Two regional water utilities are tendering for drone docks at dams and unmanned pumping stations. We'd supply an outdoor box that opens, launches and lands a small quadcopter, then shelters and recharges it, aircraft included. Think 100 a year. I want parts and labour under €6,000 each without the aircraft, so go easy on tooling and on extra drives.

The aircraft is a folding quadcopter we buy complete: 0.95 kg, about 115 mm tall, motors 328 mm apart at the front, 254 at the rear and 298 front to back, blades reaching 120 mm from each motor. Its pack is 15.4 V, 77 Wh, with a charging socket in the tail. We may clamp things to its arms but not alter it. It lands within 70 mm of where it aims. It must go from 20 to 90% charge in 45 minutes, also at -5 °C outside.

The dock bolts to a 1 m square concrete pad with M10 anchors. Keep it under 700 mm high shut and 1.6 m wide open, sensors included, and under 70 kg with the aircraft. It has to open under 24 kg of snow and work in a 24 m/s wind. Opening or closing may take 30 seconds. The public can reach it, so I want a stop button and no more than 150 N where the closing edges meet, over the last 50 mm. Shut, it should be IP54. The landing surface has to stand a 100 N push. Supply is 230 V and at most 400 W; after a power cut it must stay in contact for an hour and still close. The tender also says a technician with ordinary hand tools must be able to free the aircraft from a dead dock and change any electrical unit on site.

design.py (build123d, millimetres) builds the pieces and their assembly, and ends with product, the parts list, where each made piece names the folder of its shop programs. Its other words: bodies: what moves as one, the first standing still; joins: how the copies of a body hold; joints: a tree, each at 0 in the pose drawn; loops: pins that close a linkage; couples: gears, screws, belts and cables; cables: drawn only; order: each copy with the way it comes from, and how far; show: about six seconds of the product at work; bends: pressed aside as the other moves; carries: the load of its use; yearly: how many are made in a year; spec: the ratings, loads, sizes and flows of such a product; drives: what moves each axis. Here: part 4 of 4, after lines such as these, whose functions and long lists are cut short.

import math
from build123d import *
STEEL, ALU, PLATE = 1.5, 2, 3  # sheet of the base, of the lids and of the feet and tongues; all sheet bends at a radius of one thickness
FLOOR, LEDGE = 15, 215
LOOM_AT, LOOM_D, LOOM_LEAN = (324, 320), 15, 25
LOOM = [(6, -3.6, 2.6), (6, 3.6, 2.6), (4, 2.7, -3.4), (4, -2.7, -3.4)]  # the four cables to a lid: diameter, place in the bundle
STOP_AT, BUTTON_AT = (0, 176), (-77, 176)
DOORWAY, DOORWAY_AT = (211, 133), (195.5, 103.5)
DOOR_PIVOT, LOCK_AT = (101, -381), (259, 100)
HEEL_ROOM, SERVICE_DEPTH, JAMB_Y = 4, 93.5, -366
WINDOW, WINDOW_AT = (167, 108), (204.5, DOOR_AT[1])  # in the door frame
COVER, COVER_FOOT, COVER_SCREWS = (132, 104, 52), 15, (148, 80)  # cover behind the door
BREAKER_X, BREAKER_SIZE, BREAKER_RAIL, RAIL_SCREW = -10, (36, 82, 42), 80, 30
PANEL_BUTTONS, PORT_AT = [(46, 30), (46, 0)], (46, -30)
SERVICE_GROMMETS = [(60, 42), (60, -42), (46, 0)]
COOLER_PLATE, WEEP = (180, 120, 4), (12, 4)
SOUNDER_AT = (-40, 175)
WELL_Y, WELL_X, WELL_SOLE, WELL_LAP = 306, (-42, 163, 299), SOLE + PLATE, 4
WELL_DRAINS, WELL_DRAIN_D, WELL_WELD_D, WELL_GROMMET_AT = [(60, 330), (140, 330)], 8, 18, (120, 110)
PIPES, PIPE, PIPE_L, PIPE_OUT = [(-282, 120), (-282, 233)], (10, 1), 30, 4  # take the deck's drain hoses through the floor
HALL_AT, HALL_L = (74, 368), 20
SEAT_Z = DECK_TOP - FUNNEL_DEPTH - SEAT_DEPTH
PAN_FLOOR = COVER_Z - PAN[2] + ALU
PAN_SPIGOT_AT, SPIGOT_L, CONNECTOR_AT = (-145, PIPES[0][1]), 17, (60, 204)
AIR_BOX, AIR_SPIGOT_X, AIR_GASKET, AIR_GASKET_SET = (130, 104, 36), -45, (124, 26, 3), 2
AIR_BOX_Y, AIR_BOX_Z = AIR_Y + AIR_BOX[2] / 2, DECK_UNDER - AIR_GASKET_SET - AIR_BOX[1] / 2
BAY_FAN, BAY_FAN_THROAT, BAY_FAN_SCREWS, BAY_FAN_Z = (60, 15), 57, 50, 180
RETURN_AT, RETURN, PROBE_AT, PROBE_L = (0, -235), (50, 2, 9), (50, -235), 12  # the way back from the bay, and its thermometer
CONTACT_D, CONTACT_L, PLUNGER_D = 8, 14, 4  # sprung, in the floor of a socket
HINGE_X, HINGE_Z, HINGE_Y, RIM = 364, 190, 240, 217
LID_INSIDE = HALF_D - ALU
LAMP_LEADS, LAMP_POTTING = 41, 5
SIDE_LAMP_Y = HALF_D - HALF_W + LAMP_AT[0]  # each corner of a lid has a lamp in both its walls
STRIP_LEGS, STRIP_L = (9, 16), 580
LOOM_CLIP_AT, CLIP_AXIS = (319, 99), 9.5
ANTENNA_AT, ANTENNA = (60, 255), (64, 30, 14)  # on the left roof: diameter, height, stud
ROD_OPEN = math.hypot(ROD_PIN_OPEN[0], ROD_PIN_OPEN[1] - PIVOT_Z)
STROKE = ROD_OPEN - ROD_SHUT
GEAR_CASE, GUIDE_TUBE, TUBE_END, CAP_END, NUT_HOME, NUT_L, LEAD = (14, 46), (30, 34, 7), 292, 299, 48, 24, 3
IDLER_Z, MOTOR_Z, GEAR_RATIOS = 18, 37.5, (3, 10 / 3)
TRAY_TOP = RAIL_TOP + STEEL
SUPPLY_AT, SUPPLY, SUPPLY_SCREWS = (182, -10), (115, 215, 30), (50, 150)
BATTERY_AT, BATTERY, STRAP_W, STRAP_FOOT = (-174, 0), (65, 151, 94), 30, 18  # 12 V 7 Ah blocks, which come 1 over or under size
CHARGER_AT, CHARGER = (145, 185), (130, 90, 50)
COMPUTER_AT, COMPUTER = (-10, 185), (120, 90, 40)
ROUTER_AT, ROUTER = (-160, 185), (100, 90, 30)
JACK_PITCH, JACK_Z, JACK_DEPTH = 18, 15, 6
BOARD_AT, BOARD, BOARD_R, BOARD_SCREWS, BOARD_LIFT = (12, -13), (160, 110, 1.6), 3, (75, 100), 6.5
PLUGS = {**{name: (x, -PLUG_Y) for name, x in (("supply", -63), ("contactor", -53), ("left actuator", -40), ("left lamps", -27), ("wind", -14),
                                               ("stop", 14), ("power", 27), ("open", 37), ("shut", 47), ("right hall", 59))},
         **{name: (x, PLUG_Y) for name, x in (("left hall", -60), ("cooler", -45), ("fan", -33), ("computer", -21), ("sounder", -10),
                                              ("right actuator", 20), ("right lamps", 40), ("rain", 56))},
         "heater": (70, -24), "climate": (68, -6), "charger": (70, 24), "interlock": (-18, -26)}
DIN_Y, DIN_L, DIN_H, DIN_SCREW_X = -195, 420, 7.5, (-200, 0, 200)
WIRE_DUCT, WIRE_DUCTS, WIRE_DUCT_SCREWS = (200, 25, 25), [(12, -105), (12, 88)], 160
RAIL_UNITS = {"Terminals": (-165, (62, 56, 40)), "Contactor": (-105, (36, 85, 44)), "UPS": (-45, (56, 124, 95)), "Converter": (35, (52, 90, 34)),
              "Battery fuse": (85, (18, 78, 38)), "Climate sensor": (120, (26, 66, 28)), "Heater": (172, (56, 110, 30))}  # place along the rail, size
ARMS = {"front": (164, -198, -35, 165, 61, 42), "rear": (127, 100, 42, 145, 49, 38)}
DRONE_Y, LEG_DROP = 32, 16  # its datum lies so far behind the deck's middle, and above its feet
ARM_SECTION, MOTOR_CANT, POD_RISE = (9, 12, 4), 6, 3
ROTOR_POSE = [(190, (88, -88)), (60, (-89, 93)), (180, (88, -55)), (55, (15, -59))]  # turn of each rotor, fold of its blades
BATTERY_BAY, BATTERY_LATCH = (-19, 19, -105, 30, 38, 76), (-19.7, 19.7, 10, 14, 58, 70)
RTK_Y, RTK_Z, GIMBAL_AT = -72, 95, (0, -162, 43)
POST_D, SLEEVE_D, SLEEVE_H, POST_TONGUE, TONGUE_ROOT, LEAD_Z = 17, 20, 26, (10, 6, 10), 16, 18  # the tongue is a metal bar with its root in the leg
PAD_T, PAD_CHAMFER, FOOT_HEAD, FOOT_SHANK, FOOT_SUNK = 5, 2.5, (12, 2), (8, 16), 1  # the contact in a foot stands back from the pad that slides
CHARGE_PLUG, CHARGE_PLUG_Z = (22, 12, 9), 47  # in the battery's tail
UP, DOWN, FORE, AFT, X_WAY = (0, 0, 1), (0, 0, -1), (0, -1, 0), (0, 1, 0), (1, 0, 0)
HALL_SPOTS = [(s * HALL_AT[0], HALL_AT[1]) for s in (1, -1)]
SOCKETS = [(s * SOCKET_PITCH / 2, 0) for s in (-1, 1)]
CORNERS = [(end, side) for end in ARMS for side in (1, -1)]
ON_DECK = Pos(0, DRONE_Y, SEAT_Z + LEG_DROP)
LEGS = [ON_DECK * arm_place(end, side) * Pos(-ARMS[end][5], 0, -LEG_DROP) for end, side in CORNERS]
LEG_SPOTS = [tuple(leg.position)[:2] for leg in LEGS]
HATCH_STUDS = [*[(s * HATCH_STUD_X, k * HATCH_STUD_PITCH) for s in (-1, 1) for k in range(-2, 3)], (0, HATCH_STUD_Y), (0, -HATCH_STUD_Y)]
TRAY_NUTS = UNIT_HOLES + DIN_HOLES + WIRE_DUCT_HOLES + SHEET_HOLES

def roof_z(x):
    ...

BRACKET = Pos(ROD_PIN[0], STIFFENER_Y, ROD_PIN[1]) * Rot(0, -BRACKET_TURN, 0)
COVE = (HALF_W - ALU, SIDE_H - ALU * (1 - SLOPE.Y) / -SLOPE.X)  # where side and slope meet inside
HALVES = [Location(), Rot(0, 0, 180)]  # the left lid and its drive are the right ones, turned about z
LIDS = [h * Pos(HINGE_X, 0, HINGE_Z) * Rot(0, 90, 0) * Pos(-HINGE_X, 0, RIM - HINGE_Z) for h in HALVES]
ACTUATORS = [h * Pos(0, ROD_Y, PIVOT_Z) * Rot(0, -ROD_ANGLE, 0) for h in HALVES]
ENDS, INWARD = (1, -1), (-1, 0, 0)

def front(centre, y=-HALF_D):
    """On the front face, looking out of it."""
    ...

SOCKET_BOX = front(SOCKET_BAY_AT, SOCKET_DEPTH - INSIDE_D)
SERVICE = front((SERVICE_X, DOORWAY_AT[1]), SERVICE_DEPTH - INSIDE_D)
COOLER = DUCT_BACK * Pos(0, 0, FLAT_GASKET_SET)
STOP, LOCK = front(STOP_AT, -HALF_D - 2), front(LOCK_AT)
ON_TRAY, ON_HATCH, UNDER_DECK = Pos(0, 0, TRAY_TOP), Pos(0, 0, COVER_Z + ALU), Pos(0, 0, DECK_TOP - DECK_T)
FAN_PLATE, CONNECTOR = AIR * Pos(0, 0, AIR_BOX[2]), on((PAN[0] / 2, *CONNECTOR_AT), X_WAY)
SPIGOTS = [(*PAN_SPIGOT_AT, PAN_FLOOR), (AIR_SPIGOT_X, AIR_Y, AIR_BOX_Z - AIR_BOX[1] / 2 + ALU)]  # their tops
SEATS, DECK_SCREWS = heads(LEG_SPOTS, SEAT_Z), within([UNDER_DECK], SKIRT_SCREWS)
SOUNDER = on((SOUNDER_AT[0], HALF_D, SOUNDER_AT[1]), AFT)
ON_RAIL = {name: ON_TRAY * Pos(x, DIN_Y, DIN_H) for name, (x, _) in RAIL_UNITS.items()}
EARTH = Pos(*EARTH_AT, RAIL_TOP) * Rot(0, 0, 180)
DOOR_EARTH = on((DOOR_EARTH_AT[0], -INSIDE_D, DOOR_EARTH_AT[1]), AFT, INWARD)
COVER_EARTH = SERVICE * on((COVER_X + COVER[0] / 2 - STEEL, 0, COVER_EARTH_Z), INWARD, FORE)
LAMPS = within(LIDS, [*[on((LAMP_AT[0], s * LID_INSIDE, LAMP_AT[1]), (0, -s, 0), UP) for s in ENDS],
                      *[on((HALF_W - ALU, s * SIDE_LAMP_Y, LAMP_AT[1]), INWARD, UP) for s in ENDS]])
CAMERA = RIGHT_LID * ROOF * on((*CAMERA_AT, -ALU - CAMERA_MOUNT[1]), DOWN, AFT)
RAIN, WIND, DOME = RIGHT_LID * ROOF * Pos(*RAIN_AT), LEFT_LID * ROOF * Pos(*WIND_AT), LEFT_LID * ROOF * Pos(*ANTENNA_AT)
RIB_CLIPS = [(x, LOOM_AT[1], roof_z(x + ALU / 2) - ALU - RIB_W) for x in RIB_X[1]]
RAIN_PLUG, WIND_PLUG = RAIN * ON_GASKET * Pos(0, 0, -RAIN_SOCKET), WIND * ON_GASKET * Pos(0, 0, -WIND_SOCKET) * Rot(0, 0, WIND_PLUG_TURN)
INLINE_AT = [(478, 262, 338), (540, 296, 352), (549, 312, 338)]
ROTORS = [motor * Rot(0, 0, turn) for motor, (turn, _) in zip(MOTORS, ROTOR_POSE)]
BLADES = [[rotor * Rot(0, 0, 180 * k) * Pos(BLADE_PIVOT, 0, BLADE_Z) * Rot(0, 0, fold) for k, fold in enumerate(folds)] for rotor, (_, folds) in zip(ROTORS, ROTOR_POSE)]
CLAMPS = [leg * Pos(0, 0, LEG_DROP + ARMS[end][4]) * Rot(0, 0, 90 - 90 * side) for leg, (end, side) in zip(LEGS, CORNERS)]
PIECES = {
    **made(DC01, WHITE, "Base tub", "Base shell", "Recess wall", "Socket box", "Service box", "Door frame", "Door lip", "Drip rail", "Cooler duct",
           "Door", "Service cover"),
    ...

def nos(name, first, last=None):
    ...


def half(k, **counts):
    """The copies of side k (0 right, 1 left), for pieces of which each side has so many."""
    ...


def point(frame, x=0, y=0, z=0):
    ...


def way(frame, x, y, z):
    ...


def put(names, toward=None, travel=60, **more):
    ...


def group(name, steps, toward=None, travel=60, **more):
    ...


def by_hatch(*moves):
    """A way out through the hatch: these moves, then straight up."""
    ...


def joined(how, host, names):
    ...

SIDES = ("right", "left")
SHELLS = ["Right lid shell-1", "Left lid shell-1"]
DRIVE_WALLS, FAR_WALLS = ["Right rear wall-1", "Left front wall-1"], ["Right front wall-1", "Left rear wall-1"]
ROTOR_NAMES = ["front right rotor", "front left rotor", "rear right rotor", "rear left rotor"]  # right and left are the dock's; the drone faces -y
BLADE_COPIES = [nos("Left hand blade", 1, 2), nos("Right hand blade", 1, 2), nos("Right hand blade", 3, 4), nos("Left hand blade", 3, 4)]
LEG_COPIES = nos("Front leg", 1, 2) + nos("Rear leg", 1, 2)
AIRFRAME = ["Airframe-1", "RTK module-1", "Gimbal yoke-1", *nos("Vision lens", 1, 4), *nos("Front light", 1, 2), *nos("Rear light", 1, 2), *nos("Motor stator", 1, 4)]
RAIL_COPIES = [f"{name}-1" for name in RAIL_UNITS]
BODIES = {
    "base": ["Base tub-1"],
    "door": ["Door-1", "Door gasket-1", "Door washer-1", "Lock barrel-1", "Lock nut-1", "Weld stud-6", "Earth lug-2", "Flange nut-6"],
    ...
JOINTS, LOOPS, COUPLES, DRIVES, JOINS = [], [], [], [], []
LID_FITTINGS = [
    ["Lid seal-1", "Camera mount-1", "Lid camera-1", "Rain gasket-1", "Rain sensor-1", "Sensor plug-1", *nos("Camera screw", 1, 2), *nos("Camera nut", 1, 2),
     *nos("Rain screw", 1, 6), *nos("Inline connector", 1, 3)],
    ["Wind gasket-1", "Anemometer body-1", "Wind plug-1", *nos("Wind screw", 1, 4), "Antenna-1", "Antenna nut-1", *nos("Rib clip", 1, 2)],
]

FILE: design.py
for k, (side, turn, lid, actuator) in enumerate(zip(SIDES, HALVES, LIDS, ACTUATORS)):
    n, across, along = k + 1, way(turn, *FORE), way(actuator, *X_WAY)
    BODIES[f"{side} lid"] = [SHELLS[k], DRIVE_WALLS[k], FAR_WALLS[k], *LID_FITTINGS[k], *half(
        k, Side_stiffener=1, Drive_stiffener=1, End_stiffener=1, Corner_bulkhead=1, Lid_rib=2, Strike=1, Tongue_strike=1, Buffer=2, Magnet=1, End_seal=2, Side_seal=1,
        Drive_hinge_arm=1, Far_hinge_arm=1, Hinge_bush=2, Hinge_screw=8, Hinge_pad=1, Rod_bracket=1, Bracket_screw=2, Rod_pad=1, Rod_pin=1, Rod_spacer=1,
        Lamp=4, Lamp_plate=4, Lamp_screw=16, Cable_strip=1, Loom_clip=1)]
    BODIES[f"{side} actuator"] = half(k, Actuator_case=1, Actuator_cap=1, Actuator_motor=1, Actuator_screw=6, Actuator_bearing=1, Actuator_limit_switch=2)
    BODIES[f"{side} rod"] = half(k, Actuator_rod=1, Actuator_nut=1)
    JOINTS += [
        {"name": f"{side} lid", "type": "hinge", "on": "base", "moves": f"{side} lid", "at": point(turn, HINGE_X, 0, HINGE_Z), "axis": across, "range": [0, 90]},
        {"name": f"{side} actuator", "type": "hinge", "on": "base", "moves": f"{side} actuator", "at": point(actuator), "axis": across},
        {"name": f"{side} rod", "type": "slide", "on": f"{side} actuator", "moves": f"{side} rod", "at": point(actuator, CAP_END), "axis": along, "range": [-round(STROKE, 2), 0]},
    ]
    for name, piece, z in (("screw", "Actuator lead screw", 0), ("idler", "Actuator idler", IDLER_Z), ("motor", "Actuator pinion", MOTOR_Z)):
        BODIES[f"{side} {name}"] = nos(piece, n)
        JOINTS.append({"name": f"{side} {name}", "type": "hinge", "on": f"{side} actuator", "moves": f"{side} {name}", "at": point(actuator, GEAR_CASE[1] - 10, 0, z), "axis": along})
    LOOPS.append({"between": [f"{side} rod", f"{side} lid"], "at": point(actuator, ROD_OPEN), "axis": across})
    COUPLES += [
        {"follows": f"{side} screw", "drive": f"{side} rod", "ratio": -360 / LEAD, "between": [f"Actuator lead screw-{n}", f"Actuator nut-{n}"], "unit": True},
        {"follows": f"{side} idler", "drive": f"{side} screw", "ratio": -GEAR_RATIOS[0], "between": [f"Actuator idler-{n}", f"Actuator lead screw-{n}"], "unit": True},
        {"follows": f"{side} motor", "drive": f"{side} idler", "ratio": -GEAR_RATIOS[1], "between": [f"Actuator pinion-{n}", f"Actuator idler-{n}"], "unit": True},
    ]
    # Rated as sold; the board limits it to 620 N both ways, and to 130 N in the last 15 degrees of closing. Its brake is the screw, which locks itself
    DRIVES.append({"joint": f"{side} rod", "by": [f"Actuator case-{n}", f"Actuator rod-{n}"], "rated": 750, "peak": 1000, "speed": 16, "brake": True})
    # MIG on the base, TIG on the lids; the seams of the outer skin run all round and are watertight
    JOINS += [
        *joined("weld", "Base tub-1", half(k, Recess_wall=1, Floor_rail=1, Cross_rail=1, Foot=2, Lug_plate=1)),
        *joined("weld", f"Lug plate-{n}", half(k, Actuator_lug=2, Rod_well=1, Well_roof=1, Well_floor=1)),
        *joined("weld", "Base shell-1", half(k, Recess_wall=1, Top_rail=1, Side_rail=1, Slot_collar=1, Guide_tongue=1, Locating_pin=1)),
        *joined("weld", "Base shell-1", half(k, Lug_plate=1, Rod_well=1, Well_roof=1, Well_floor=1)),
        *joined("weld", f"Rod well-{n}", half(k, Well_roof=1, Well_floor=1)),
        [f"Pivot nut-{n}", f"Actuator lug-{2 * n}", "weld"], [f"Well grommet-{n}", f"Rod well-{n}", "snap"],
        *joined("weld", f"Recess wall-{n}", half(k, Hinge_boss=2)),
        *joined("weld", f"Cross rail-{n}", half(k, Frame_post=2)),
        *joined("weld", f"Top rail-{n}", [*half(k, Frame_post=2), *nos("Side rail", 1, 2)]),
        *joined("weld", f"Floor rail-{n}", nos("Weld stud", 3 - 2 * k, 4 - 2 * k)),
        [f"Side insulation-{n}", f"Recess wall-{n}", "glue"],
        [f"Actuator bearing-{n}", f"Actuator case-{n}", "press"],
        *joined("glue", f"Actuator case-{n}", half(k, Actuator_limit_switch=2)),
        *joined("weld", SHELLS[k], [DRIVE_WALLS[k], FAR_WALLS[k], *half(k, Side_stiffener=1, Corner_bulkhead=1, Lid_rib=2)]),
        *joined("weld", DRIVE_WALLS[k], half(k, Strike=1, Drive_stiffener=1, Side_stiffener=1, Lid_rib=2)),
        *joined("weld", FAR_WALLS[k], half(k, Tongue_strike=1, End_stiffener=1, Side_stiffener=1, Lid_rib=2)),
        *joined("weld", f"Side stiffener-{n}", half(k, Hinge_pad=1, Corner_bulkhead=1, Drive_stiffener=1, End_stiffener=1)),
        *joined("weld", f"Drive stiffener-{n}", half(k, Rod_pad=1, Strike=1)), [f"Tongue strike-{n}", f"End stiffener-{n}", "weld"],
        [f"Hinge bush-{2 * k + 1}", f"Drive hinge arm-{n}", "press"],
        [f"Hinge bush-{2 * k + 2}", f"Far hinge arm-{n}", "press"],
        [f"Buffer-{2 * k + 1}", f"Strike-{n}", "glue"], [f"Buffer-{2 * k + 2}", f"Tongue strike-{n}", "glue"],
        [f"End seal-{2 * k + 1}", DRIVE_WALLS[k], "glue"], [f"End seal-{2 * k + 2}", FAR_WALLS[k], "glue"],
        *joined("glue", SHELLS[k], half(k, Side_seal=1, Cable_strip=1, Loom_clip=1)),
    ]

JOINTS += [
    {"name": "cups", "type": "hinge", "on": "left lid", "moves": "cups", "at": point(WIND, 0, 0, 90), "axis": way(WIND, *UP), "holds_by": "load"},
    {"name": "lock", "type": "hinge", "on": "door", "moves": "lock", "at": point(LOCK), "axis": list(AFT), "range": [0, 90], "holds_by": ["Lock barrel-1", "Lock handle-1"]},
    {"name": "door", "type": "hinge", "on": "base", "moves": "door", "at": [*DOOR_PIVOT, DOORWAY_AT[1]], "axis": list(DOWN), "range": [0, 101], "after": {"lock": 90}, "holds_by": "hand"},
    {"name": "stop", "type": "slide", "on": "base", "moves": "stop", "at": point(STOP, 0, 0, 8), "axis": list(AFT), "range": [0, 4], "holds_by": ["Stop body-1", "Stop head-1"]},
    {"name": "flight", "type": "slide", "on": "base", "moves": "drone", "at": point(ON_DECK, 0, -50), "axis": list(UP), "range": [0, 400], "loose": True},
    {"name": "camera tilt", "type": "hinge", "on": "drone", "moves": "camera", "at": point(ON_DECK, *GIMBAL_AT), "axis": list(X_WAY), "range": [-35, 90]},
]
DRIVES.append({"joint": "camera tilt", "by": ["Gimbal yoke-1", "Gimbal camera-1"], "rated": 0.03, "peak": 0.06, "speed": 100, "brake": False})
BLADES_OUT = {}
for k, (name, rotor) in enumerate(zip(ROTOR_NAMES, ROTORS)):
    BODIES[name] = nos("Motor rotor", k + 1)
    JOINTS.append({"name": name, "type": "hinge", "on": "drone", "moves": name, "at": point(rotor, 0, 0, 6), "axis": way(rotor, *UP)})
    DRIVES.append({"joint": name, "by": [f"Motor stator-{k + 1}", f"Motor rotor-{k + 1}"], "rated": 0.08, "peak": 0.15, "speed": 48000, "brake": False})
    for j, (copy, place, fold) in enumerate(zip(BLADE_COPIES[k], BLADES[k], ROTOR_POSE[k][1])):
        label = name.replace("rotor", f"blade {j + 1}")
        BODIES[label], BLADES_OUT[label] = [copy], -fold
        JOINTS.append({"name": label, "type": "hinge", "on": name, "moves": label, "at": point(place), "axis": way(place, *UP), "slack": True, "holds_by": "load"})
    JOINS += [*joined("glue", LEG_COPIES[k], [f"Foot contact-{k + 1}", f"Leg tongue-{k + 1}"]), *joined("glue", f"Leg socket-{k + 1}", [f"Seat contact-{k + 1}", "Deck-1"]),
              *joined("clamp", "Airframe-1", [f"Clamp jaw-{k + 1}", f"Clamp cap-{k + 1}"])]

JOINS += [
    *joined("weld", "Base shell-1", ["Base tub-1", "Socket box-1", "Service box-1", "Cooler duct-1", "Drip rail-1", *nos("Hatch stud", 1, len(HATCH_STUDS))]),
    *joined("weld", "Base tub-1", nos("Drain pipe", 1, 2)),
    *joined("weld", "Hatch cover-1", ["Drip pan-1", "Air box-1", "Fan plate-1", "Return collar-1"]),
    *joined("weld", "Air box-1", ["Fan plate-1", "Drain spigot-2"]), ["Drain spigot-1", "Drip pan-1", "weld"],
    *joined("press", "Hatch cover-1", nos("Deck nut", 1, 6)),
    *joined("press", "Fan plate-1", nos("Fan nut", 1, 4)),
    *joined("weld", "Door frame-1", ["Service box-1", *nos("Door lip", 1, 2)]), ["Camera mount-1", SHELLS[0], "weld"],
    ["Weld stud-5", "Cross rail-2", "weld"], ["Weld stud-6", "Door-1", "weld"], ["Weld stud-7", "Service cover-1", "weld"],
    *joined("press", "Socket box-1", nos("Socket nut", 1, 8)),
    *joined("press", "Service box-1", nos("Service nut", 1, 6)),
    *joined("press", "Cooler duct-1", nos("Cooler nut", 1, 4)),
    *joined("press", "Camera mount-1", nos("Camera nut", 1, 2)),
    *joined("press", "Equipment tray-1", nos("Tray nut", 1, len(TRAY_NUTS)) + nos("Standoff", 1, 6)),
    *joined("snap", "Tray rail-1", RAIL_COPIES),
    *joined("snap", "Breaker rail-1", ["Breaker-1", "Surge protector-1"]),
    *joined("snap", "Base shell-1", nos("Loom grommet", 1, 2) + nos("Hall switch", 1, 2)), ["Bay probe-1", "Hatch cover-1", "snap"],
    ["Rib clip-1", "Lid rib-3", "clamp"], ["Rib clip-2", "Lid rib-4", "clamp"],
    *joined("snap", "Base tub-1", [*nos("Drain plug", 1, 2), "Rod plug-1"]),
    *joined("snap", "Service box-1", nos("Grommet", 1, 3)),
    ["Socket cap-1", "Mains socket-1", "press"], ["Socket cap-2", "Network socket-1", "press"],
    # The lamps are bedded in silicone, which seals their holes but holds nothing
    ["Floor insulation-1", "Base tub-1", "glue"], ["Door gasket-1", "Door-1", "glue"], ["Lid seal-1", SHELLS[0], "glue"],
    ["Magnet-1", "Strike-1", "glue"], ["Magnet-2", "Tongue strike-2", "glue"], ["Door washer-1", "Door-1", "glue"],
    ["Air gasket-1", "Air box-1", "glue"], ["Fan shroud-1", "Base shell-1", "glue"],
    ["Deck seal-1", "Base shell-1", "glue"], ["Flight battery-1", "Airframe-1", "snap"], ["Charge plug-1", "Flight battery-1", "snap"],
    ["Battery pad-1", "Battery strap-1", "glue"],
]


def recess_steps(k):
    turn, n = HALVES[k], k + 1
    return group(f"{SIDES[k]} recess", [put(f"Recess wall-{n}"), put(f"Hinge boss-{2 * k + 1}", way(turn, *AFT), 30), put(f"Hinge boss-{2 * k + 2}", way(turn, *FORE), 30)],
                 path=[way(turn, -60, 0, 0), [0, 0, 220]])


def frame_steps(k):
    return [put(f"Cross rail-{k + 1}", UP, 220), put(half(k, Frame_post=2), UP, 220), put(f"Top rail-{k + 1}", UP, 40)]


def well_steps(k):
    n, inward = k + 1, way(HALVES[k], *FORE)
    return group(f"{SIDES[k]} well", [put(f"Lug plate-{n}"), put(half(k, Actuator_lug=2), UP, 20), put(f"Pivot nut-{n}", inward, 20),
                                      put(half(k, Well_roof=1, Well_floor=1), UP, 220), put(f"Rod well-{n}", inward, 20)], inward, 100)


def fitting_steps(k):
    turn, n = HALVES[k], k + 1
    return [put(f"Side insulation-{n}", **by_hatch(way(turn, -110, 0, 20))),
            put(f"Loom grommet-{n}", UP, 20), put(f"Hall switch-{n}", UP, 30), put(f"Well grommet-{n}", **by_hatch(way(turn, 0, -100, 0)))]


def actuator_steps(k):
    turn, n = HALVES[k], k + 1
    parts = [copy for name in ("actuator", "rod", "screw", "idler", "motor") for copy in BODIES[f"{SIDES[k]} {name}"] if copy.startswith("Actuator")]
    steeper = {"at": point(ACTUATORS[k]), "axis": way(turn, *FORE), "angle": 11.5}
    return [put(parts, turn=steeper, path=[way(turn, 50, 0, 0), way(turn, 215, 0, 222)]), put(f"Pivot pin-{n}", way(turn, *AFT), 90)]


def lid_steps(k):
    lid, turn, n = LIDS[k], HALVES[k], k + 1
    rim, meeting, drive, far = (way(lid, *w) for w in (DOWN, INWARD, AFT, FORE))
    out = lambda *move: {"path": [way(lid, *move), way(lid, 0, 0, -260)]}
    steps = [put(SHELLS[k]),
             *group(f"{SIDES[k]} side stiffener", [put(f"Side stiffener-{n}"), put(f"Hinge pad-{n}", way(lid, *X_WAY), 20)], **out(-60, 0, 0)),
             put(f"Corner bulkhead-{n}", drive, 20), put(DRIVE_WALLS[k], drive, 40), put(FAR_WALLS[k], far, 40), put(half(k, Lid_rib=2), rim, 200),
             *group(f"{SIDES[k]} drive stiffener", [put(f"Drive stiffener-{n}"), put(f"Rod pad-{n}", drive, 20)], path=[way(lid, 0, -70, 0), way(lid, -30, 0, 0), way(lid, 0, 0, -100)]),
             put(f"End stiffener-{n}", path=[way(lid, 0, 70, 0), way(lid, -30, 0, 0), way(lid, 0, 0, -100)]), put(half(k, Strike=1, Tongue_strike=1), rim, 20)]
    if k == 0:
        steps += group("camera mount", [put("Camera mount-1"), put(nos("Camera nut", 1, 2), way(CAMERA, *DOWN), 20)], **out(0, -60, -30))
    for j, s in enumerate(ENDS):
        arm, e = f"{('Drive', 'Far')[j]} hinge arm-{n}", 2 * k + j
        steps += [*group(f"{SIDES[k]} hinge {j + 1}", [put(arm), put(f"Hinge bush-{e + 1}", way(lid, 0, s, 0), 10)], **out(-70, 0, 0)),
                  put(nos("Hinge screw", 4 * e + 1, 4 * e + 4), **out(-50, 0, 0))]
    for j in range(4 * k, 4 * k + 4):
        clear = {"path": [way(LAMPS[j], 0, 0, 80), way(lid, -50, 0, 0), way(lid, 0, 0, -200)]} if j % 4 < 2 else out(-70, 0, 0)
        steps += [put(f"Lamp-{j + 1}", **clear), put(f"Lamp plate-{j + 1}", **clear), put(nos("Lamp screw", 4 * j + 1, 4 * j + 4), way(LAMPS[j], *DOWN), 20)]
    steps += [put(f"Rod bracket-{n}", rim, 100), put(half(k, Bracket_screw=2), path=[way(lid, 0, -19, 0), way(lid, 0, 0, -60)]),
              put(half(k, Buffer=2), rim, 20), put(f"Magnet-{n}", rim, 20), put(half(k, End_seal=2, Side_seal=1), rim, 20), put(f"Cable strip-{n}", **out(-70, 0, -20)),
              put(f"Loom clip-{n}", path=[way(lid, -20, -80, 0), way(lid, -60, 0, 0), way(lid, 0, 0, -200)])]
    if k == 0:
        steps += [put("Lid seal-1", way(CAMERA, *UP), 220), put("Lid camera-1", way(CAMERA, *UP), 220), put(nos("Camera screw", 1, 2), way(CAMERA, *UP), 220),
                  put("Rain gasket-1", way(RAIN, *UP)), put("Rain sensor-1", way(RAIN, *UP)), put(nos("Rain screw", 1, 6), way(RAIN, *DOWN), 220),
                  put("Sensor plug-1", way(RAIN, *DOWN), 220)]
    else:
        steps += [put("Wind gasket-1", way(WIND, *UP)), put(["Anemometer body-1", "Anemometer cups-1"], way(WIND, *UP)), put(nos("Wind screw", 1, 4), way(WIND, *DOWN), 220),
                  put("Antenna-1", way(WIND, *UP)), put(["Wind plug-1", "Antenna nut-1"], way(WIND, *DOWN), 220), put(nos("Rib clip", 1, 2), path=[way(lid, 0, 0, -15), way(lid, 0, -80, 0), way(lid, 0, 0, -200)])]
    beside = way(lid * BRACKET, *UP)
    return [*group(f"{SIDES[k]} lid", steps, way(turn, *X_WAY), 120),
            put(f"Shoulder screw-{2 * k + 1}", path=[way(turn, 0, -40, 0), [0, 0, 450]]), put(f"Shoulder screw-{2 * k + 2}", path=[way(turn, 0, 40, 0), [0, 0, 450]]),
            put(f"Rod spacer-{n}", path=[[30 * v for v in beside], way(turn, 0, -40, 0), [0, 0, 300]]),
            put(f"Rod pin-{n}", path=[way(turn, 0, -70, 0), [0, 0, 300]])]


def leg_steps(k):
    n, fore = k + 1, way(CLAMPS[k], *FORE)
    return [put(f"Clamp jaw-{n}", way(CLAMPS[k], *AFT), 25),
            *group(f"leg {n}", [put(LEG_COPIES[k]), put(f"Leg tongue-{n}", UP, 30), put(f"Leg pad-{n}", DOWN, 10), put(f"Foot contact-{n}", DOWN, 25)], DOWN, 40),
            put(f"Clamp cap-{n}", fore, 25), put(nos("Clamp screw", 2 * k + 1, 2 * k + 2), fore, 25)]


BOTH = (0, 1)

SHELL_STEPS = [
    put("Base shell-1"),
    *group("socket box", [put("Socket box-1"), put(nos("Socket nut", 1, 8), AFT, 10)], path=[[0, 30, 0], [0, 0, -120]]),
    *group("service box", [put("Service box-1"), put(nos("Service nut", 1, 6), AFT, 10), put("Door frame-1", FORE, 40),
                           put("Door lip-1", FORE, 40), put("Door lip-2", FORE, 40)], path=[[0, 30, 0], [0, 0, -200]]),
    *group("cooler duct", [put("Cooler duct-1"), put(nos("Cooler nut", 1, 4), AFT, 80)], path=[[0, -30, 0], [0, 0, -200]]),
    put("Drip rail-1", FORE, 20), put(nos("Slot collar", 1, 2), UP, 50), put([*nos("Guide tongue", 1, 2), *nos("Locating pin", 1, 2)], DOWN, 220),
    *[step for k in BOTH for step in well_steps(k)], put(nos("Hatch stud", 1, len(HATCH_STUDS)), UP, 20),
]
COVER_STEPS = [put("Service cover-1"), *[put(name, INWARD, 20) for name in ("Weld stud-7", "Earth lug-3", "Flange nut-7")],
               put([*nos("Lid button", 1, 2), "Service port-1"], FORE, 40), put(nos("Button nut", 2, 4), AFT, 70)]
DOOR_STEPS = [put("Door-1"), *[put(name, AFT, 20) for name in ("Weld stud-6", "Earth lug-2", "Flange nut-6", "Door gasket-1")], put("Door washer-1", DOWN, 10),
              put(["Lock barrel-1", "Lock handle-1"], FORE, 40), put("Lock nut-1", AFT, 30), put("Lock cam-1", AFT, 20),
              put("Cam washer-1", AFT, 20), put("Cam screw-1", AFT, 20)]
TRAY_STEPS = [
    put("Equipment tray-1"), put(nos("Tray nut", 1, len(TRAY_NUTS)), DOWN, 10), put(nos("Standoff", 1, 6), DOWN, 15),
    *group("supply", [put("Supply plate-1"), put("Power supply-1", UP), put(nos("Supply screw", 1, 4), DOWN, 15)], UP),
    put(["Charger-1", "Computer-1", "Router-1", "Tray rail-1", *nos("Wire duct", 1, 2), *nos("Battery cleat", 1, 2), "Controller board-1"], UP, 80),
    put("Battery-1", UP, 110), put("Battery-2", UP, 110), *group("strap", [put("Battery strap-1"), put("Battery pad-1", DOWN, 20)], UP, 110),
    put(nos("Tray screw", 1, len(TRAY_NUTS)), UP, 120), put(nos("Board screw", 1, 6), UP, 120), put(RAIL_COPIES, UP, 120),
]
HATCH_STEPS = [
    put("Hatch cover-1"), put(nos("Deck nut", 1, 3), way(DECK_SCREWS[0], *DOWN), 8), put(nos("Deck nut", 4, 6), way(DECK_SCREWS[3], *DOWN), 8),
    put("Drip pan-1", DOWN, 20), put("Return collar-1", UP, 30),
    *group("air box", [put("Fan plate-1"), put(nos("Fan nut", 1, 4), AFT, 10), put("Air box-1", AFT, 20)], DOWN, 40), put(nos("Drain spigot", 1, 2), DOWN, 20),
    put("Bay fan-1", path=[[0, -10, 0], [0, 0, -100]]), put(nos("Fan screw", 1, 4), path=[[0, -25, 0], [0, 0, -100]]), put(["Air gasket-1", "Bay probe-1"], UP, 30),
    put("Deck connector-1", X_WAY, 50), put("Connector nut-1", path=[[-40, 0, 0], [0, 0, 60]]),
]
DRONE_STEPS = [put([*AIRFRAME, "Gimbal camera-1", *nos("Motor rotor", 1, 4), *[copy for pair in BLADE_COPIES for copy in pair]]),
               put("Flight battery-1", AFT, 150), *[step for k in range(4) for step in leg_steps(k)], put("Charge plug-1", AFT, 20)]
ORDER = [
    put("Base tub-1"), put(nos("Foot", 1, 4), DOWN, 30),
    *[step for k in BOTH for step in recess_steps(k)], put(nos("Drain pipe", 1, 2), DOWN, 40),
    put(nos("Floor rail", 1, 2), UP, 220), *[step for k in BOTH for step in frame_steps(k)], put(nos("Side rail", 1, 2), UP, 40),
    put(nos("Weld stud", 1, 4), UP, 220), put("Weld stud-5", path=[[0, 0, 20], [0, 40, 0], [0, 0, 200]]),
    *group("shell", SHELL_STEPS, UP, 220),
    put("Floor insulation-1", UP, 260),
    *[step for k in BOTH for step in fitting_steps(k)],
    put("Earth lug-1", **by_hatch([0, 0, 30], [0, 150, 0])), put("Flange nut-5", **by_hatch([0, 0, 30], [0, 150, 0])),
    put(["Fan shroud-1", "Cooler gasket-1"], **by_hatch([0, -220, 0], [40, 0, 0])),
    put(["Cooler-1", *nos("Cooler fan", 1, 2)], **by_hatch([0, -160, 0], [40, 0, 0])), put(nos("Cooler screw", 1, 4), **by_hatch([0, -160, 0], [40, 0, 0])),
    put("Sounder-1", AFT, 40), put("Sounder nut-1", **by_hatch([0, -200, 0])),
    put(["Mains socket-1", "Network socket-1"], FORE), put(nos("Socket screw", 1, 8), FORE), put(nos("Socket cap", 1, 2), FORE, 30),
    put("Stop hood-1", FORE, 20), put(["Stop body-1", "Stop head-1"], FORE, 90), put("Stop nut-1", **by_hatch([0, 200, 0])),
    put("Power button-1", FORE, 40), put("Button nut-1", **by_hatch([0, 40, 0], [30, 0, 0], [0, 160, 0])),
    put(nos("Grommet", 1, 3), FORE, 120), put("Breaker rail-1", FORE, 120), put(nos("Service screw", 1, 2), FORE, 120),
    put("Breaker-1", FORE, 120), put("Surge protector-1", FORE, 120),
    *group("service cover", COVER_STEPS, FORE, 120), put(nos("Service screw", 3, 6), FORE, 120),
    *group("door", DOOR_STEPS, turn={"at": [WINDOW_AT[0] + WINDOW[0] / 2, JAMB_Y, WINDOW_AT[1]], "axis": list(UP), "angle": 5}, path=[[-5.8, -0.5, 0], [0, -60, 0]]),
    put("Door rod-1", DOWN, 210), put([*nos("Drain plug", 1, 2), "Rod plug-1"], DOWN, 10),
    *[step for k in BOTH for step in actuator_steps(k)],
    *group("tray", TRAY_STEPS, UP, 260), put(nos("Flange nut", 1, 4), UP, 260),
    *[step for k in BOTH for step in lid_steps(k)],
    put(nos("Inline connector", 1, 3), path=[[-60, -80, 0], [0, 0, 300]]),
    put("Deck seal-1", UP, 400),
    *group("hatch cover", HATCH_STEPS, UP, 400), put(nos("Hatch nut", 1, len(HATCH_STUDS)), UP, 400),
    *group("deck", [put("Deck-1"), put(nos("Leg socket", 1, 4), DOWN, 30), put(nos("Seat contact", 1, 4), UP, 50)], UP, 400),
    *[put(nos("Deck screw", j + 1, j + 3), path=[way(DECK_SCREWS[j], 0, 0, 12), [0, 0, 400]]) for j in (0, 3)],
    *group("drone", DRONE_STEPS, UP, 400),
]


def spun(turns):
    """Neighbouring rotors turn against each other."""
    return {name: hand * 360 * turns for name, hand in zip(ROTOR_NAMES, (-1, 1, 1, -1))}



MAINS, EARTH_WIRE, PLUS, SIGNAL, DATA, SHEATH = "#8a8d90 plastic", "#9ab520 plastic", "red plastic", "#b4b7ba plastic", "#2f6fb0 plastic", "black rubber"
RUN_Z, OVER_Z, DUCT_Z = 65, 80, 46  # heights at which the wires leave the rail units, cross the board and lie in the ducts
FRONT_DUCT, REAR_DUCT = (y for _, y in WIRE_DUCTS)


def stations(route):
    """A station is a point of the base, or a body and a point."""
    return [(s[0], Vector(s[1])) if isinstance(s[0], str) else ("base", Vector(s)) for s in route]


def cable(d, finish, *route, bend=4.5):
    """Straight runs between the stations, with corners of so many diameters' radius."""
    bodies, points = zip(*stations(route))
    runs = [b - a for a, b in zip(points, points[1:])]
    wanted = [0, *[bend * d * math.tan(math.radians(a.get_angle(b)) / 2) for a, b in zip(runs, runs[1:])], 0]
    room = [1, *[min(1, run.length / max(a + b, 1)) for run, a, b in zip(runs, wanted, wanted[1:])], 1]
    back = [w * min(before, after) for w, before, after in zip(wanted, room, room[1:])]
    through = []
    for k, run in enumerate(runs):
        along = run.normalized()
        ends = [(bodies[k], points[k] + along * back[k]), (bodies[k + 1], points[k + 1] - along * back[k + 1])]
        if (ends[1][1] - ends[0][1]).length < d / 2:
            ends = ends[1:] if k else ends[:1]
        through += [[body, [round(c, 2) for c in p], [round(c, 4) for c in along]] for body, p in ends]
    return {"d": d, "finish": finish, "through": through}


def at(frame, *points, body="base"):
    return [(body, point(frame, *p)) for p in points]


def plug(name, lane=None):
    """Up from a socket of the controller board, and over to a lane."""
    x, y = BOARD_AT[0] + PLUGS[name][0], BOARD_AT[1] + PLUGS[name][1]
    return [(x, y, TRAY_TOP + BOARD_LIFT + BOARD[2]), (x, y, OVER_Z), *([(x, lane, OVER_Z)] if lane else [])]


def terminal(name, aside, lane):
    """From the rear end of a rail unit to a lane of the front duct."""
    x, (_, length, _) = RAIL_UNITS[name]
    return [(x + aside, DIN_Y + length / 2, RUN_Z), (x + aside, FRONT_DUCT + lane, RUN_Z)]


def supply(screw):
    x, y = SUPPLY_AT[0] + 9.5 * screw, SUPPLY_AT[1] + 8 - SUPPLY[1] / 2
    return [(x, y, TRAY_TOP + STEEL + 20), (x, y, OVER_Z + 4), (100, y + 2 * screw / 3 + 4, OVER_Z + 4)]


def jack(centre, size, number, side, out=32):
    """Out of a socket of a boxed unit; side -1 is its front."""
    x, face = centre[0] + JACK_PITCH * (number - 2.5), centre[1] + side * size[1] / 2
    return [(x, face - side * JACK_DEPTH, TRAY_TOP + JACK_Z), (x, face + side * out, TRAY_TOP + JACK_Z)]


def tab(number, lean=0):
    """Up from a battery's tab, counted from the left."""
    x, y, z = BATTERY_AT[0] + (-54.5, -10.5, 10.5, 54.5)[number], BATTERY_AT[1] + 12.4 - BATTERY[1] / 2, TRAY_TOP + BATTERY[2] + 7
    return [(x, y, z), (x + lean, y, z + 26)]


def ducted(start, end):
    """Joins two leads that come in over a duct; a long run lies down in it."""
    (x0, y0, _), (x1, y1, _) = start[-1], end[-1]
    dive = math.copysign(55, x1 - x0)
    return [*start, *([(x0 + dive, y0, DUCT_Z), (x1 - dive, y1, DUCT_Z)] if abs(x1 - x0) > 135 else []), *end[::-1]]


LOOM_X, LOOM_Z = 312, 70
LOOM_IN_BASE = [(225, 118, LOOM_Z), (LOOM_X, 118, LOOM_Z), (LOOM_X, LOOM_AT[1], LOOM_Z),
                *[(LOOM_AT[0] + rise * math.tan(math.radians(LOOM_LEAN)), LOOM_AT[1], LEDGE + rise) for rise in (-25.7, 4, 25)]]
LOOM_IN_LID = [(404, 316, 231), (468, 318, 185), (533, 320, 185), (559, 320, 245)]


def loom(k, number, stop=None, onward=()):
    """One cable of a lid's loom, from the tray through its bore of the grommet and over the hinge; onward is sized on the shut lid."""
    body = f"{SIDES[k]} lid"
    route = stations(at(HALVES[k], *LOOM_IN_BASE) + at(HALVES[k], *LOOM_IN_LID[:stop], body=body) + at(LIDS[k], *onward, body=body))
    ways = [(b - a).normalized() for (_, a), (_, b) in zip(route, route[1:])]
    offset, shifted = Vector(way(HALVES[k], 0, *LOOM[number][1:])), []
    for (body, p), before, after in zip(route, [ways[0], *ways], [*ways, ways[-1]]):
        corner = offset - before * offset.dot(before + after) / before.dot(before + after)
        offset = corner - after * corner.dot(after)
        shifted.append((body, tuple(p + corner)))
    return shifted


def in_lid(k, *points):
    return at(HALVES[k], *points, body=f"{SIDES[k]} lid")


def through_connector(number):
    x, y, z = INLINE_AT[number]
    return in_lid(0, (x, y, z - 44), (x, y, z + 63))


def lamp_cables(k):
    """The loom feeds the near corner's two lamps; a link runs under the cable strip to the far corner's."""
    def lead(j, aside, out):
        return at(LAMPS[4 * k + j], (LAMP_LEADS, aside, LAMP_POTTING), (LAMP_LEADS, aside, out), body=f"{SIDES[k]} lid")

    cove = at(LIDS[k], *[(COVE[0] - 2.1, s * (STRIP_L / 2 + 12), COVE[1] - 1.4) for s in ENDS], body=f"{SIDES[k]} lid")
    feed = plug("right lamps", 116) if k == 0 else plug("left lamps", -113)
    corner = LID_INSIDE - SIDE_LAMP_Y - 3
    return [cable(4, SHEATH, *feed, *loom(k, 3 - k, stop=2), *in_lid(k, (515, 322, 187)), *lead(0, 3, 40)[::-1], bend=9),
            cable(3, SHEATH, *lead(2, -3, 19), *cove, *lead(3, 3, 19)[::-1], bend=3.2),
            *[cable(3, SHEATH, *lead(j, -3 * s, corner), lead(j + 2, 3 * s, corner)[0]) for j, s in enumerate(ENDS)]]


def actuator_cable(k, name, *route):
    """Motor and encoder in one sheath, with a bow in the well for the actuator's swing."""
    (x, z), front_face = WELL_GROMMET_AT, GEAR_CASE[1]
    return cable(5, SHEATH, *plug(name), *route, *at(HALVES[k], (x, WELL_Y - 45, z), (x, WELL_Y + 15, z)),
                 *at(ACTUATORS[k], (front_face + 62, -21, -30), (front_face + 30, -19, 19.5), (front_face, -15, 19.5), body=f"{SIDES[k]} actuator"), bend=3.2)


def down_behind(x, z, name):
    """Down behind the air box, and over the computer to the board."""
    return [(x, 300, z), (x, 266, z), (x, 266, 104), (x, 110, 104), *plug(name)[::-1]]


def hall_cable(k, name, lane):
    return cable(3, SIGNAL, (*HALL_SPOTS[k], LEDGE - HALL_L), (*HALL_SPOTS[k], 176), *down_behind(lane, 176, name))


UNDER_RIBS = [(x + aside, y, z - CLIP_AXIS) for x, y, z in RIB_CLIPS for aside in (45, -20)]
TO_ANTENNA = [*UNDER_RIBS, (ANTENNA_AT[0], ANTENNA_AT[1] + 36, 150), (*ANTENNA_AT, 150), (*ANTENNA_AT, roof_z(ANTENNA_AT[0]) - ANTENNA[2])]


def antenna_cable(number, unit, socket, out):
    """A twin coaxial lead from the back of a unit, along the left wall and up the left loom."""
    (_, (x, _, z)), *rest = loom(1, number, 3, TO_ANTENNA)[1:]
    start = jack(*unit, socket, 1, out)
    return cable(LOOM[number][0], SHEATH, *start, (-235, start[1][1], z - 10), (x, start[1][1], z), *rest, bend=4)


# Whatever hangs on the hatch cover lies in a bow, so that the cover lifts far enough for a hand to reach hoses and plugs
PAN_HOSE_BOW, AIR_HOSE_BOW = [(-150, 225), (-282, 225)], [(-110, 140), (-230, 140)]
FAN_BOW = [(20, 190, 125), (110, 190, 125), (110, 130, 125), (-15, 100, 112)]
PROBE_BOW = [(50, -120, 155), (110, -120, 150)]


def drain_hose(spigot, pipe, bow, high, low):
    """Pushed over both tubes and tied; it falls all the way."""
    x, y, z = spigot
    run = [(*spot, high - (high - low) * k / (len(bow) + 1)) for k, spot in enumerate([(x, y), *bow, pipe])]
    return cable(12, "clear", (x, y, z - SPIGOT_L), *run, (*pipe, FLOOR - PIPE_OUT + PIPE_L), bend=3.1)


def seat_lead(spot, d, aside):
    """From a socket's contact over the pan's floor to the connector."""
    (x, y), low = spot, PAN_FLOOR + 2
    return cable(d, SHEATH, (x, y, SEAT_Z - CONTACT_L - 2), (x, y, low), (x - math.copysign(50, x), y, low), *at(Pos(0, aside, 0) * CONNECTOR, (0, 0, -110), (0, 0, -32)), bend=3.2)


def panel_cable(d, finish, spot, deep, aside, *route):
    """From the back of a button or port on the service cover, through the middle grommet."""
    x, y = SERVICE_GROMMETS[2][0] + aside[0], SERVICE_GROMMETS[2][1] + aside[1]
    top = STEEL + COVER[2] - deep
    return cable(d, finish, *at(SERVICE, (*spot, top), (*spot, top - 9), (x, y, 9), (x, y, -30)), *route)


def charge_lead(leg, end, side):
    """Out of the back of a leg, tied behind its arm and along the belly, into the plug in the battery's tail."""
    length, z, place = ARMS[end][3:]
    hole, arm, behind, tail = PAD_T + LEAD_Z, LEG_DROP + z, side * (ARM_SECTION[0] / 2 + 3), BATTERY_BAY[3] + CHARGE_PLUG[1] / 2
    on_arm = at(leg, (0, 0, hole), (0, side * 13, hole), (0, side * 13, arm - 3), (-14, side * 13, arm - 3), (-28, behind, arm - 3), (place - length + 32, behind, arm - 3), body="drone")
    belly = [(side * x, y, high) for x, y, high in ((38, -80, 42), (33, -20, 36), (30, 18, 36), (26, tail, CHARGE_PLUG_Z - 2))] if end == "front" else []
    return cable(2 if belly else 1.5, SHEATH, *on_arm, *at(ON_DECK, *belly, (side * CHARGE_PLUG[0] / 2, tail, CHARGE_PLUG_Z + (-2 if belly else 2)), body="drone"), bend=3.2)


COMPUTER_JACKS, ROUTER_JACKS, CHARGER_JACKS = (COMPUTER_AT, COMPUTER), (ROUTER_AT, ROUTER), (CHARGER_AT, CHARGER)
BREAKER_END, SURGE_X, LIVE_X = BREAKER_SIZE[1] / 2, BREAKER_X - 18, BREAKER_X + 18

# Rails
#   230 V AC 2 A: mains socket > breaker (surge protector across it) > terminals > power supply; earth to a stud each on base, door and cover
#   24 V 14.6 A: power supply > UPS (two 12 V 7 Ah batteries behind the 15 A fuse) > terminals > board 6.8 A, contactor and charger 5.2 A, converter 1.4 A
#   24 V 1.1 A, twice: the board's resettable fuses > stop button, contactor coil, bay fan and climate sensor; and, apart, lamps, sounder and roof sensors
#   17.6 V 6.5 A: charger (CC/CV) > deck connector > front sockets > front feet > plug > flight battery; the rear pair carries the pack's thermistor and data
#   12 V 5 A: converter > computer 1.7 A, router 0.5 A, lid camera 0.2 A
#   5 V 1 A: the board's converter > controller, encoders, Hall switches
# Loads and inputs, each with a cable of its own to the board's socket of that name
#   right and left actuator: a DRV8871 each and two encoder inputs, no brakes. The limit is 1.5 A (620 N, 46 N m on the open lid); in the last 15 degrees
#   stop: one NC contact drops the relay, the other the contactor; the relay and a pole of the contactor (interlock) feed the drivers in series, and the
#     controller watches both. The contactor closes last, so that its contacts take the inrush; its other pole feeds the charger
#   cooler with its two fans 2.5 A or heater 4.2 A (never both), lamps and sounder 0.7 A, contactor coil 0.1 A: a MOSFET each; the bay's fan always runs
#   right and left hall (the right lid shuts over the left one's gutter, so it waits for the left hall), power, open, shut: inputs
#   wind, rain, climate with the bay's probe, charger, computer: RS-485. The contacts are dead until the charger reads the pack on all four of them,
#     and only then may the lids shut: a drone that missed a funnel lands again
#   the drone's four motors and its gimbal run on its own drivers and its 15.4 V battery
CABLES = [
    cable(6, MAINS, *at(SOCKET_BOX, (SOCKETS[0][0], 0, -18.5), (SOCKETS[0][0], 0, -102)),
          *at(SERVICE, (SERVICE_GROMMETS[1][0], -39, -29), (SERVICE_GROMMETS[1][0], -39, 6), (54, -62, 30), (LIVE_X, -62, 30), (LIVE_X, -BREAKER_END, 30))),
    cable(6, MAINS, *at(SERVICE, (LIVE_X, BREAKER_END, 30), (LIVE_X, 62, 30), (54, 62, 30), (*SERVICE_GROMMETS[0], 4), (*SERVICE_GROMMETS[0], -29)),
          (200, -266, 75), (-150, -266, 75), (-150, DIN_Y - 28, RUN_Z)),
    cable(4, MAINS, *at(SERVICE, (LIVE_X - 6, BREAKER_END, 18), (LIVE_X - 6, 58, 18), (SURGE_X, 58, 18), (SURGE_X, BREAKER_END, 18))),
    cable(3, EARTH_WIRE, *at(SERVICE, (SURGE_X, -BREAKER_END, 16), (SURGE_X, -58, 16), (30, -58, 16), (58, -47, 16), (58, -47, -29)), (-180, -266, 56), (-180, DIN_Y - 28, 56)),
    cable(3, EARTH_WIRE, *at(SOCKET_BOX, (SOCKETS[0][0] + 5, -6, -18.5), (SOCKETS[0][0] + 5, -6, -50)), (-225, -296, 44), *at(EARTH, (55, 0, 2.5), (20, 0, 2.5))),
    cable(3, EARTH_WIRE, *at(EARTH, (20, 0, 2.5), (45, -1, 5)), (-190, -268, 62), (-190, DIN_Y - 28, 62)),
    cable(3, EARTH_WIRE, *at(DOOR_EARTH, (20, 0, 2.5), (38, 0, 2.5), (38, -30, 22), body="door"),
          *at(SERVICE, (-64, -5, 40), (-64, -60, 10), (SURGE_X - 8, -60, 10), (SURGE_X - 8, -BREAKER_END, 10))),
    cable(3, EARTH_WIRE, *at(COVER_EARTH, (20, 0, 2.5), (60, 0, 2.5)), *at(SERVICE, (40, -63, 9), (SURGE_X + 8, -63, 9), (SURGE_X + 8, -BREAKER_END, 9))),
    cable(6, MAINS, *ducted(terminal("Terminals", 26, -7), supply(-3))),
    cable(6, PLUS, *ducted(terminal("UPS", 18, 7), supply(3))),
    cable(6, PLUS, *ducted(terminal("UPS", -4, 0), terminal("Terminals", 16, 0))),
    cable(4, PLUS, *tab(3), (-84, FRONT_DUCT + 7, 150), *ducted([(-70, FRONT_DUCT + 7, RUN_Z + 6)], terminal("Battery fuse", 0, 7))),
    cable(4, PLUS, (85, DIN_Y - 39, RUN_Z), (85, DIN_Y - 59, RUN_Z), (85, DIN_Y - 54, 160), *at(ON_RAIL["UPS"], (21, -54, 120), (21, -54, 91))),
    cable(4, SHEATH, *tab(0), *at(ON_RAIL["UPS"], (-21, 54, 120), (-21, 54, 91))),
    cable(3, PLUS, *tab(1, -4), *tab(2, 4)[::-1]),
    cable(6, PLUS, *ducted(terminal("Terminals", 6, 7), plug("supply", FRONT_DUCT + 7))),
    cable(5, PLUS, *ducted(terminal("Terminals", -4, -30), terminal("Contactor", -10, -25))),
    cable(5, PLUS, *terminal("Contactor", 9, 60), (-96, 108, RUN_Z), *jack(*CHARGER_JACKS, 1, -1)[::-1]),
    cable(3, SIGNAL, *plug("charger"), (120, 100, OVER_Z + 6), *jack(*CHARGER_JACKS, 2, -1, 26)[::-1]),
    cable(7, "#d07020 plastic", *jack(*CHARGER_JACKS, 4, 1), (230, 262, 110), (235, CONNECTOR_AT[0], 150), *at(CONNECTOR, (0, 0, 73), (0, 0, 28)), bend=3.5),
    cable(5, PLUS, *plug("interlock", -75), *terminal("Contactor", -3, 25)[::-1]),
    cable(3, SIGNAL, *terminal("Contactor", 0, -12), *plug("contactor", FRONT_DUCT - 12)[::-1]),
    cable(5, PLUS, *ducted(terminal("Terminals", -16, 0), terminal("Converter", -20, 0))),
    cable(4, PLUS, *terminal("Converter", 4, -4), (102, FRONT_DUCT - 4, RUN_Z), (102, 104, RUN_Z), *jack(*COMPUTER_JACKS, 4, -1)[::-1]),
    cable(4, PLUS, *terminal("Converter", 12, -9), *ducted([(107, FRONT_DUCT - 9, RUN_Z), (107, REAR_DUCT, RUN_Z)], [(-100, REAR_DUCT + 5, RUN_Z)]), *jack(*ROUTER_JACKS, 3, -1)[::-1]),
    cable(4, SIGNAL, *plug("heater"), (150, -128, OVER_Z + 10), *terminal("Heater", 0, -15)[::-1]),
    cable(3, SIGNAL, *plug("climate"), *terminal("Climate sensor", 0, -25)[::-1]),
    cable(6, DATA, *at(SOCKET_BOX, (SOCKETS[1][0], 0, -18.5), (SOCKETS[1][0], 0, -62)), (-252, -285, 56), (-252, 108, 56), *jack(*ROUTER_JACKS, 1, -1)[::-1]),
    cable(5, DATA, *jack(*ROUTER_JACKS, 4, -1, 22), *jack(*COMPUTER_JACKS, 1, -1, 22)[::-1]),
    cable(4, SIGNAL, *plug("computer", REAR_DUCT), *jack(*COMPUTER_JACKS, 2, -1, 24)[::-1]),
    panel_cable(4, DATA, PORT_AT, 20, (0, -5), (215, -250, 118), (117, -120, 112), (117, 100, 72), (40, 104, 72), *jack(*COMPUTER_JACKS, 3, -1, 26)[::-1]),
    panel_cable(3, SIGNAL, PANEL_BUTTONS[0], 24, (0, 6), (222, -265, 135), (80, -120, 112), *plug("open")[::-1]),
    panel_cable(3, SIGNAL, PANEL_BUTTONS[1], 24, (-5, 1), (217, -265, 130), (88, -120, 112), *plug("shut")[::-1]),
    cable(5, SIGNAL, *at(STOP, (0, 0, -44), (0, 0, -130)), (0, -200, 116), (22, -110, 116), *plug("stop")[::-1]),
    cable(3, SIGNAL, *at(front(BUTTON_AT), (0, 0, -24), (0, 0, -80)), (-6, -290, 168), (6, -200, 112), (34, -110, 112), *plug("power")[::-1]),
    actuator_cable(0, "right actuator", (65, 110, 92), (65, 225, 92)),
    actuator_cable(1, "left actuator", (-80, -110, 108), (-80, -215, 108)),
    hall_cable(0, "right hall", 45),
    hall_cable(1, "left hall", -22),
    cable(3, SIGNAL, *at(SOUNDER, (0, 0, -30), (0, 0, -45)), *down_behind(-8, SOUNDER_AT[1] - 6, "sounder")),
    cable(3, SIGNAL, (20, AIR_BOX_Y - AIR_BOX[2] - 10, BAY_FAN_Z - BAY_FAN[0] / 2), *FAN_BOW, *plug("fan")[::-1]),
    cable(3, SIGNAL, *at(ON_HATCH, (*PROBE_AT, -10), (*PROBE_AT, -50)), *PROBE_BOW, (120, DIN_Y - 53, 130), (120, DIN_Y - 53, 58), (120, DIN_Y - 33, 58)),
    cable(5, PLUS, *plug("cooler", REAR_DUCT), (-90, 125, RUN_Z), (-90, 245, RUN_Z), *at(COOLER, (76, -35, 55), (76, -35, COOLER_PLATE[2]))),
    antenna_cable(0, COMPUTER_JACKS, 1, 36), antenna_cable(3, ROUTER_JACKS, 2, 24),
    drain_hose(SPIGOTS[0], PIPES[0], PAN_HOSE_BOW, 127, 106), drain_hose(SPIGOTS[1], PIPES[1], AIR_HOSE_BOW, 81, 78),
    *[seat_lead(spot, d, aside) for spot, d, aside in zip(LEG_SPOTS, (2, 2, 1.5, 1.5), (-3.3, -1.1, 3, 1.1))],
    *lamp_cables(0), *lamp_cables(1),
    cable(6, SHEATH, *plug("rain", 115), *loom(0, 0), *in_lid(0, (543, 300, 276)), *through_connector(0), *at(RAIN_PLUG, (0, 0, -30), body="right lid"), bend=8),
    cable(6, SHEATH, *jack(*ROUTER_JACKS, 2, -1, 19), (-100, 121, 73), *loom(0, 1), *through_connector(2),
          *in_lid(0, (560, 324, 440), (557, 324, 472)), *at(CAMERA, (0, 18, 35), body="right lid"), bend=8),
    cable(4, SHEATH, *terminal("Converter", 20, -14), (112, FRONT_DUCT - 14, RUN_Z), (112, 120, RUN_Z + 2), *loom(0, 2), *through_connector(1),
          *in_lid(0, (514, 308, 415), (514, 308, 350), (540, 326, 350), (553, 330, 440), (548, 326, 468)), *at(CAMERA, (2, 18, 42), body="right lid"), bend=8),
    cable(6, SHEATH, *plug("wind", -120), *loom(1, 1, 3, UNDER_RIBS[:2]), *at(WIND_PLUG, (45, 0, -15), (24, 0, -15), body="left lid"), bend=4),
    *[charge_lead(leg, end, side) for leg, (end, side) in zip(LEGS, CORNERS)],
]

product = {
    "name": "Clamshell drone dock with quadcopter",
    "yearly": 100,
    "pieces": PIECES,
    "bodies": BODIES,
    "joins": JOINS,
    "joints": JOINTS,
    "loops": LOOPS,
    "couples": COUPLES,
    "drives": DRIVES,
    "bends": [*[[copy, "Base shell-1"] for copy in nos("End seal", 1, 4)], ["Lid seal-1", SHELLS[1]]],
    "cables": CABLES,
    "order": ORDER,
    "show": [
        {"move": {"left rod": -round(STROKE, 2), "cups": 360}, "seconds": 0.9},
        {"move": {"right rod": -round(STROKE, 2), "cups": 720}, "seconds": 0.9},
        {"move": {"right rod": 0, "cups": 1080}, "seconds": 0.9},
        {"move": {"left rod": 0, "cups": 1440}, "seconds": 0.9},
        {"move": {**spun(1), **BLADES_OUT}, "seconds": 0.6},
        {"move": {**spun(5), "flight": 300, "camera tilt": 70}, "seconds": 1.2},
        {"move": {**spun(9), "flight": 0, "camera tilt": 0}, "seconds": 1.2},
    ],
    "carries": [{"on": ["Deck-1"], "newtons": 100}],  # a hard landing, or a hand that leans on it
    "spec": {
        "grams": 60000,
        "volts": 230, "watts": 400, "hot": {"Heater-1": 65},
        "ip": 54,  # with the lids shut; the two upright seams are drained gutters
        "loads": [{"joint": f"{side} lid", "newton_metres": 30} for side in SIDES],  # its own weight, with 12 kg of snow or a wind of 24 m/s
        "work": [{"drive": f"{side} rod", "by": "motor", "out": f"{side} lid", "travel": 90, "newtons": 30000, "rated": 620} for side in SIDES],
    },
}
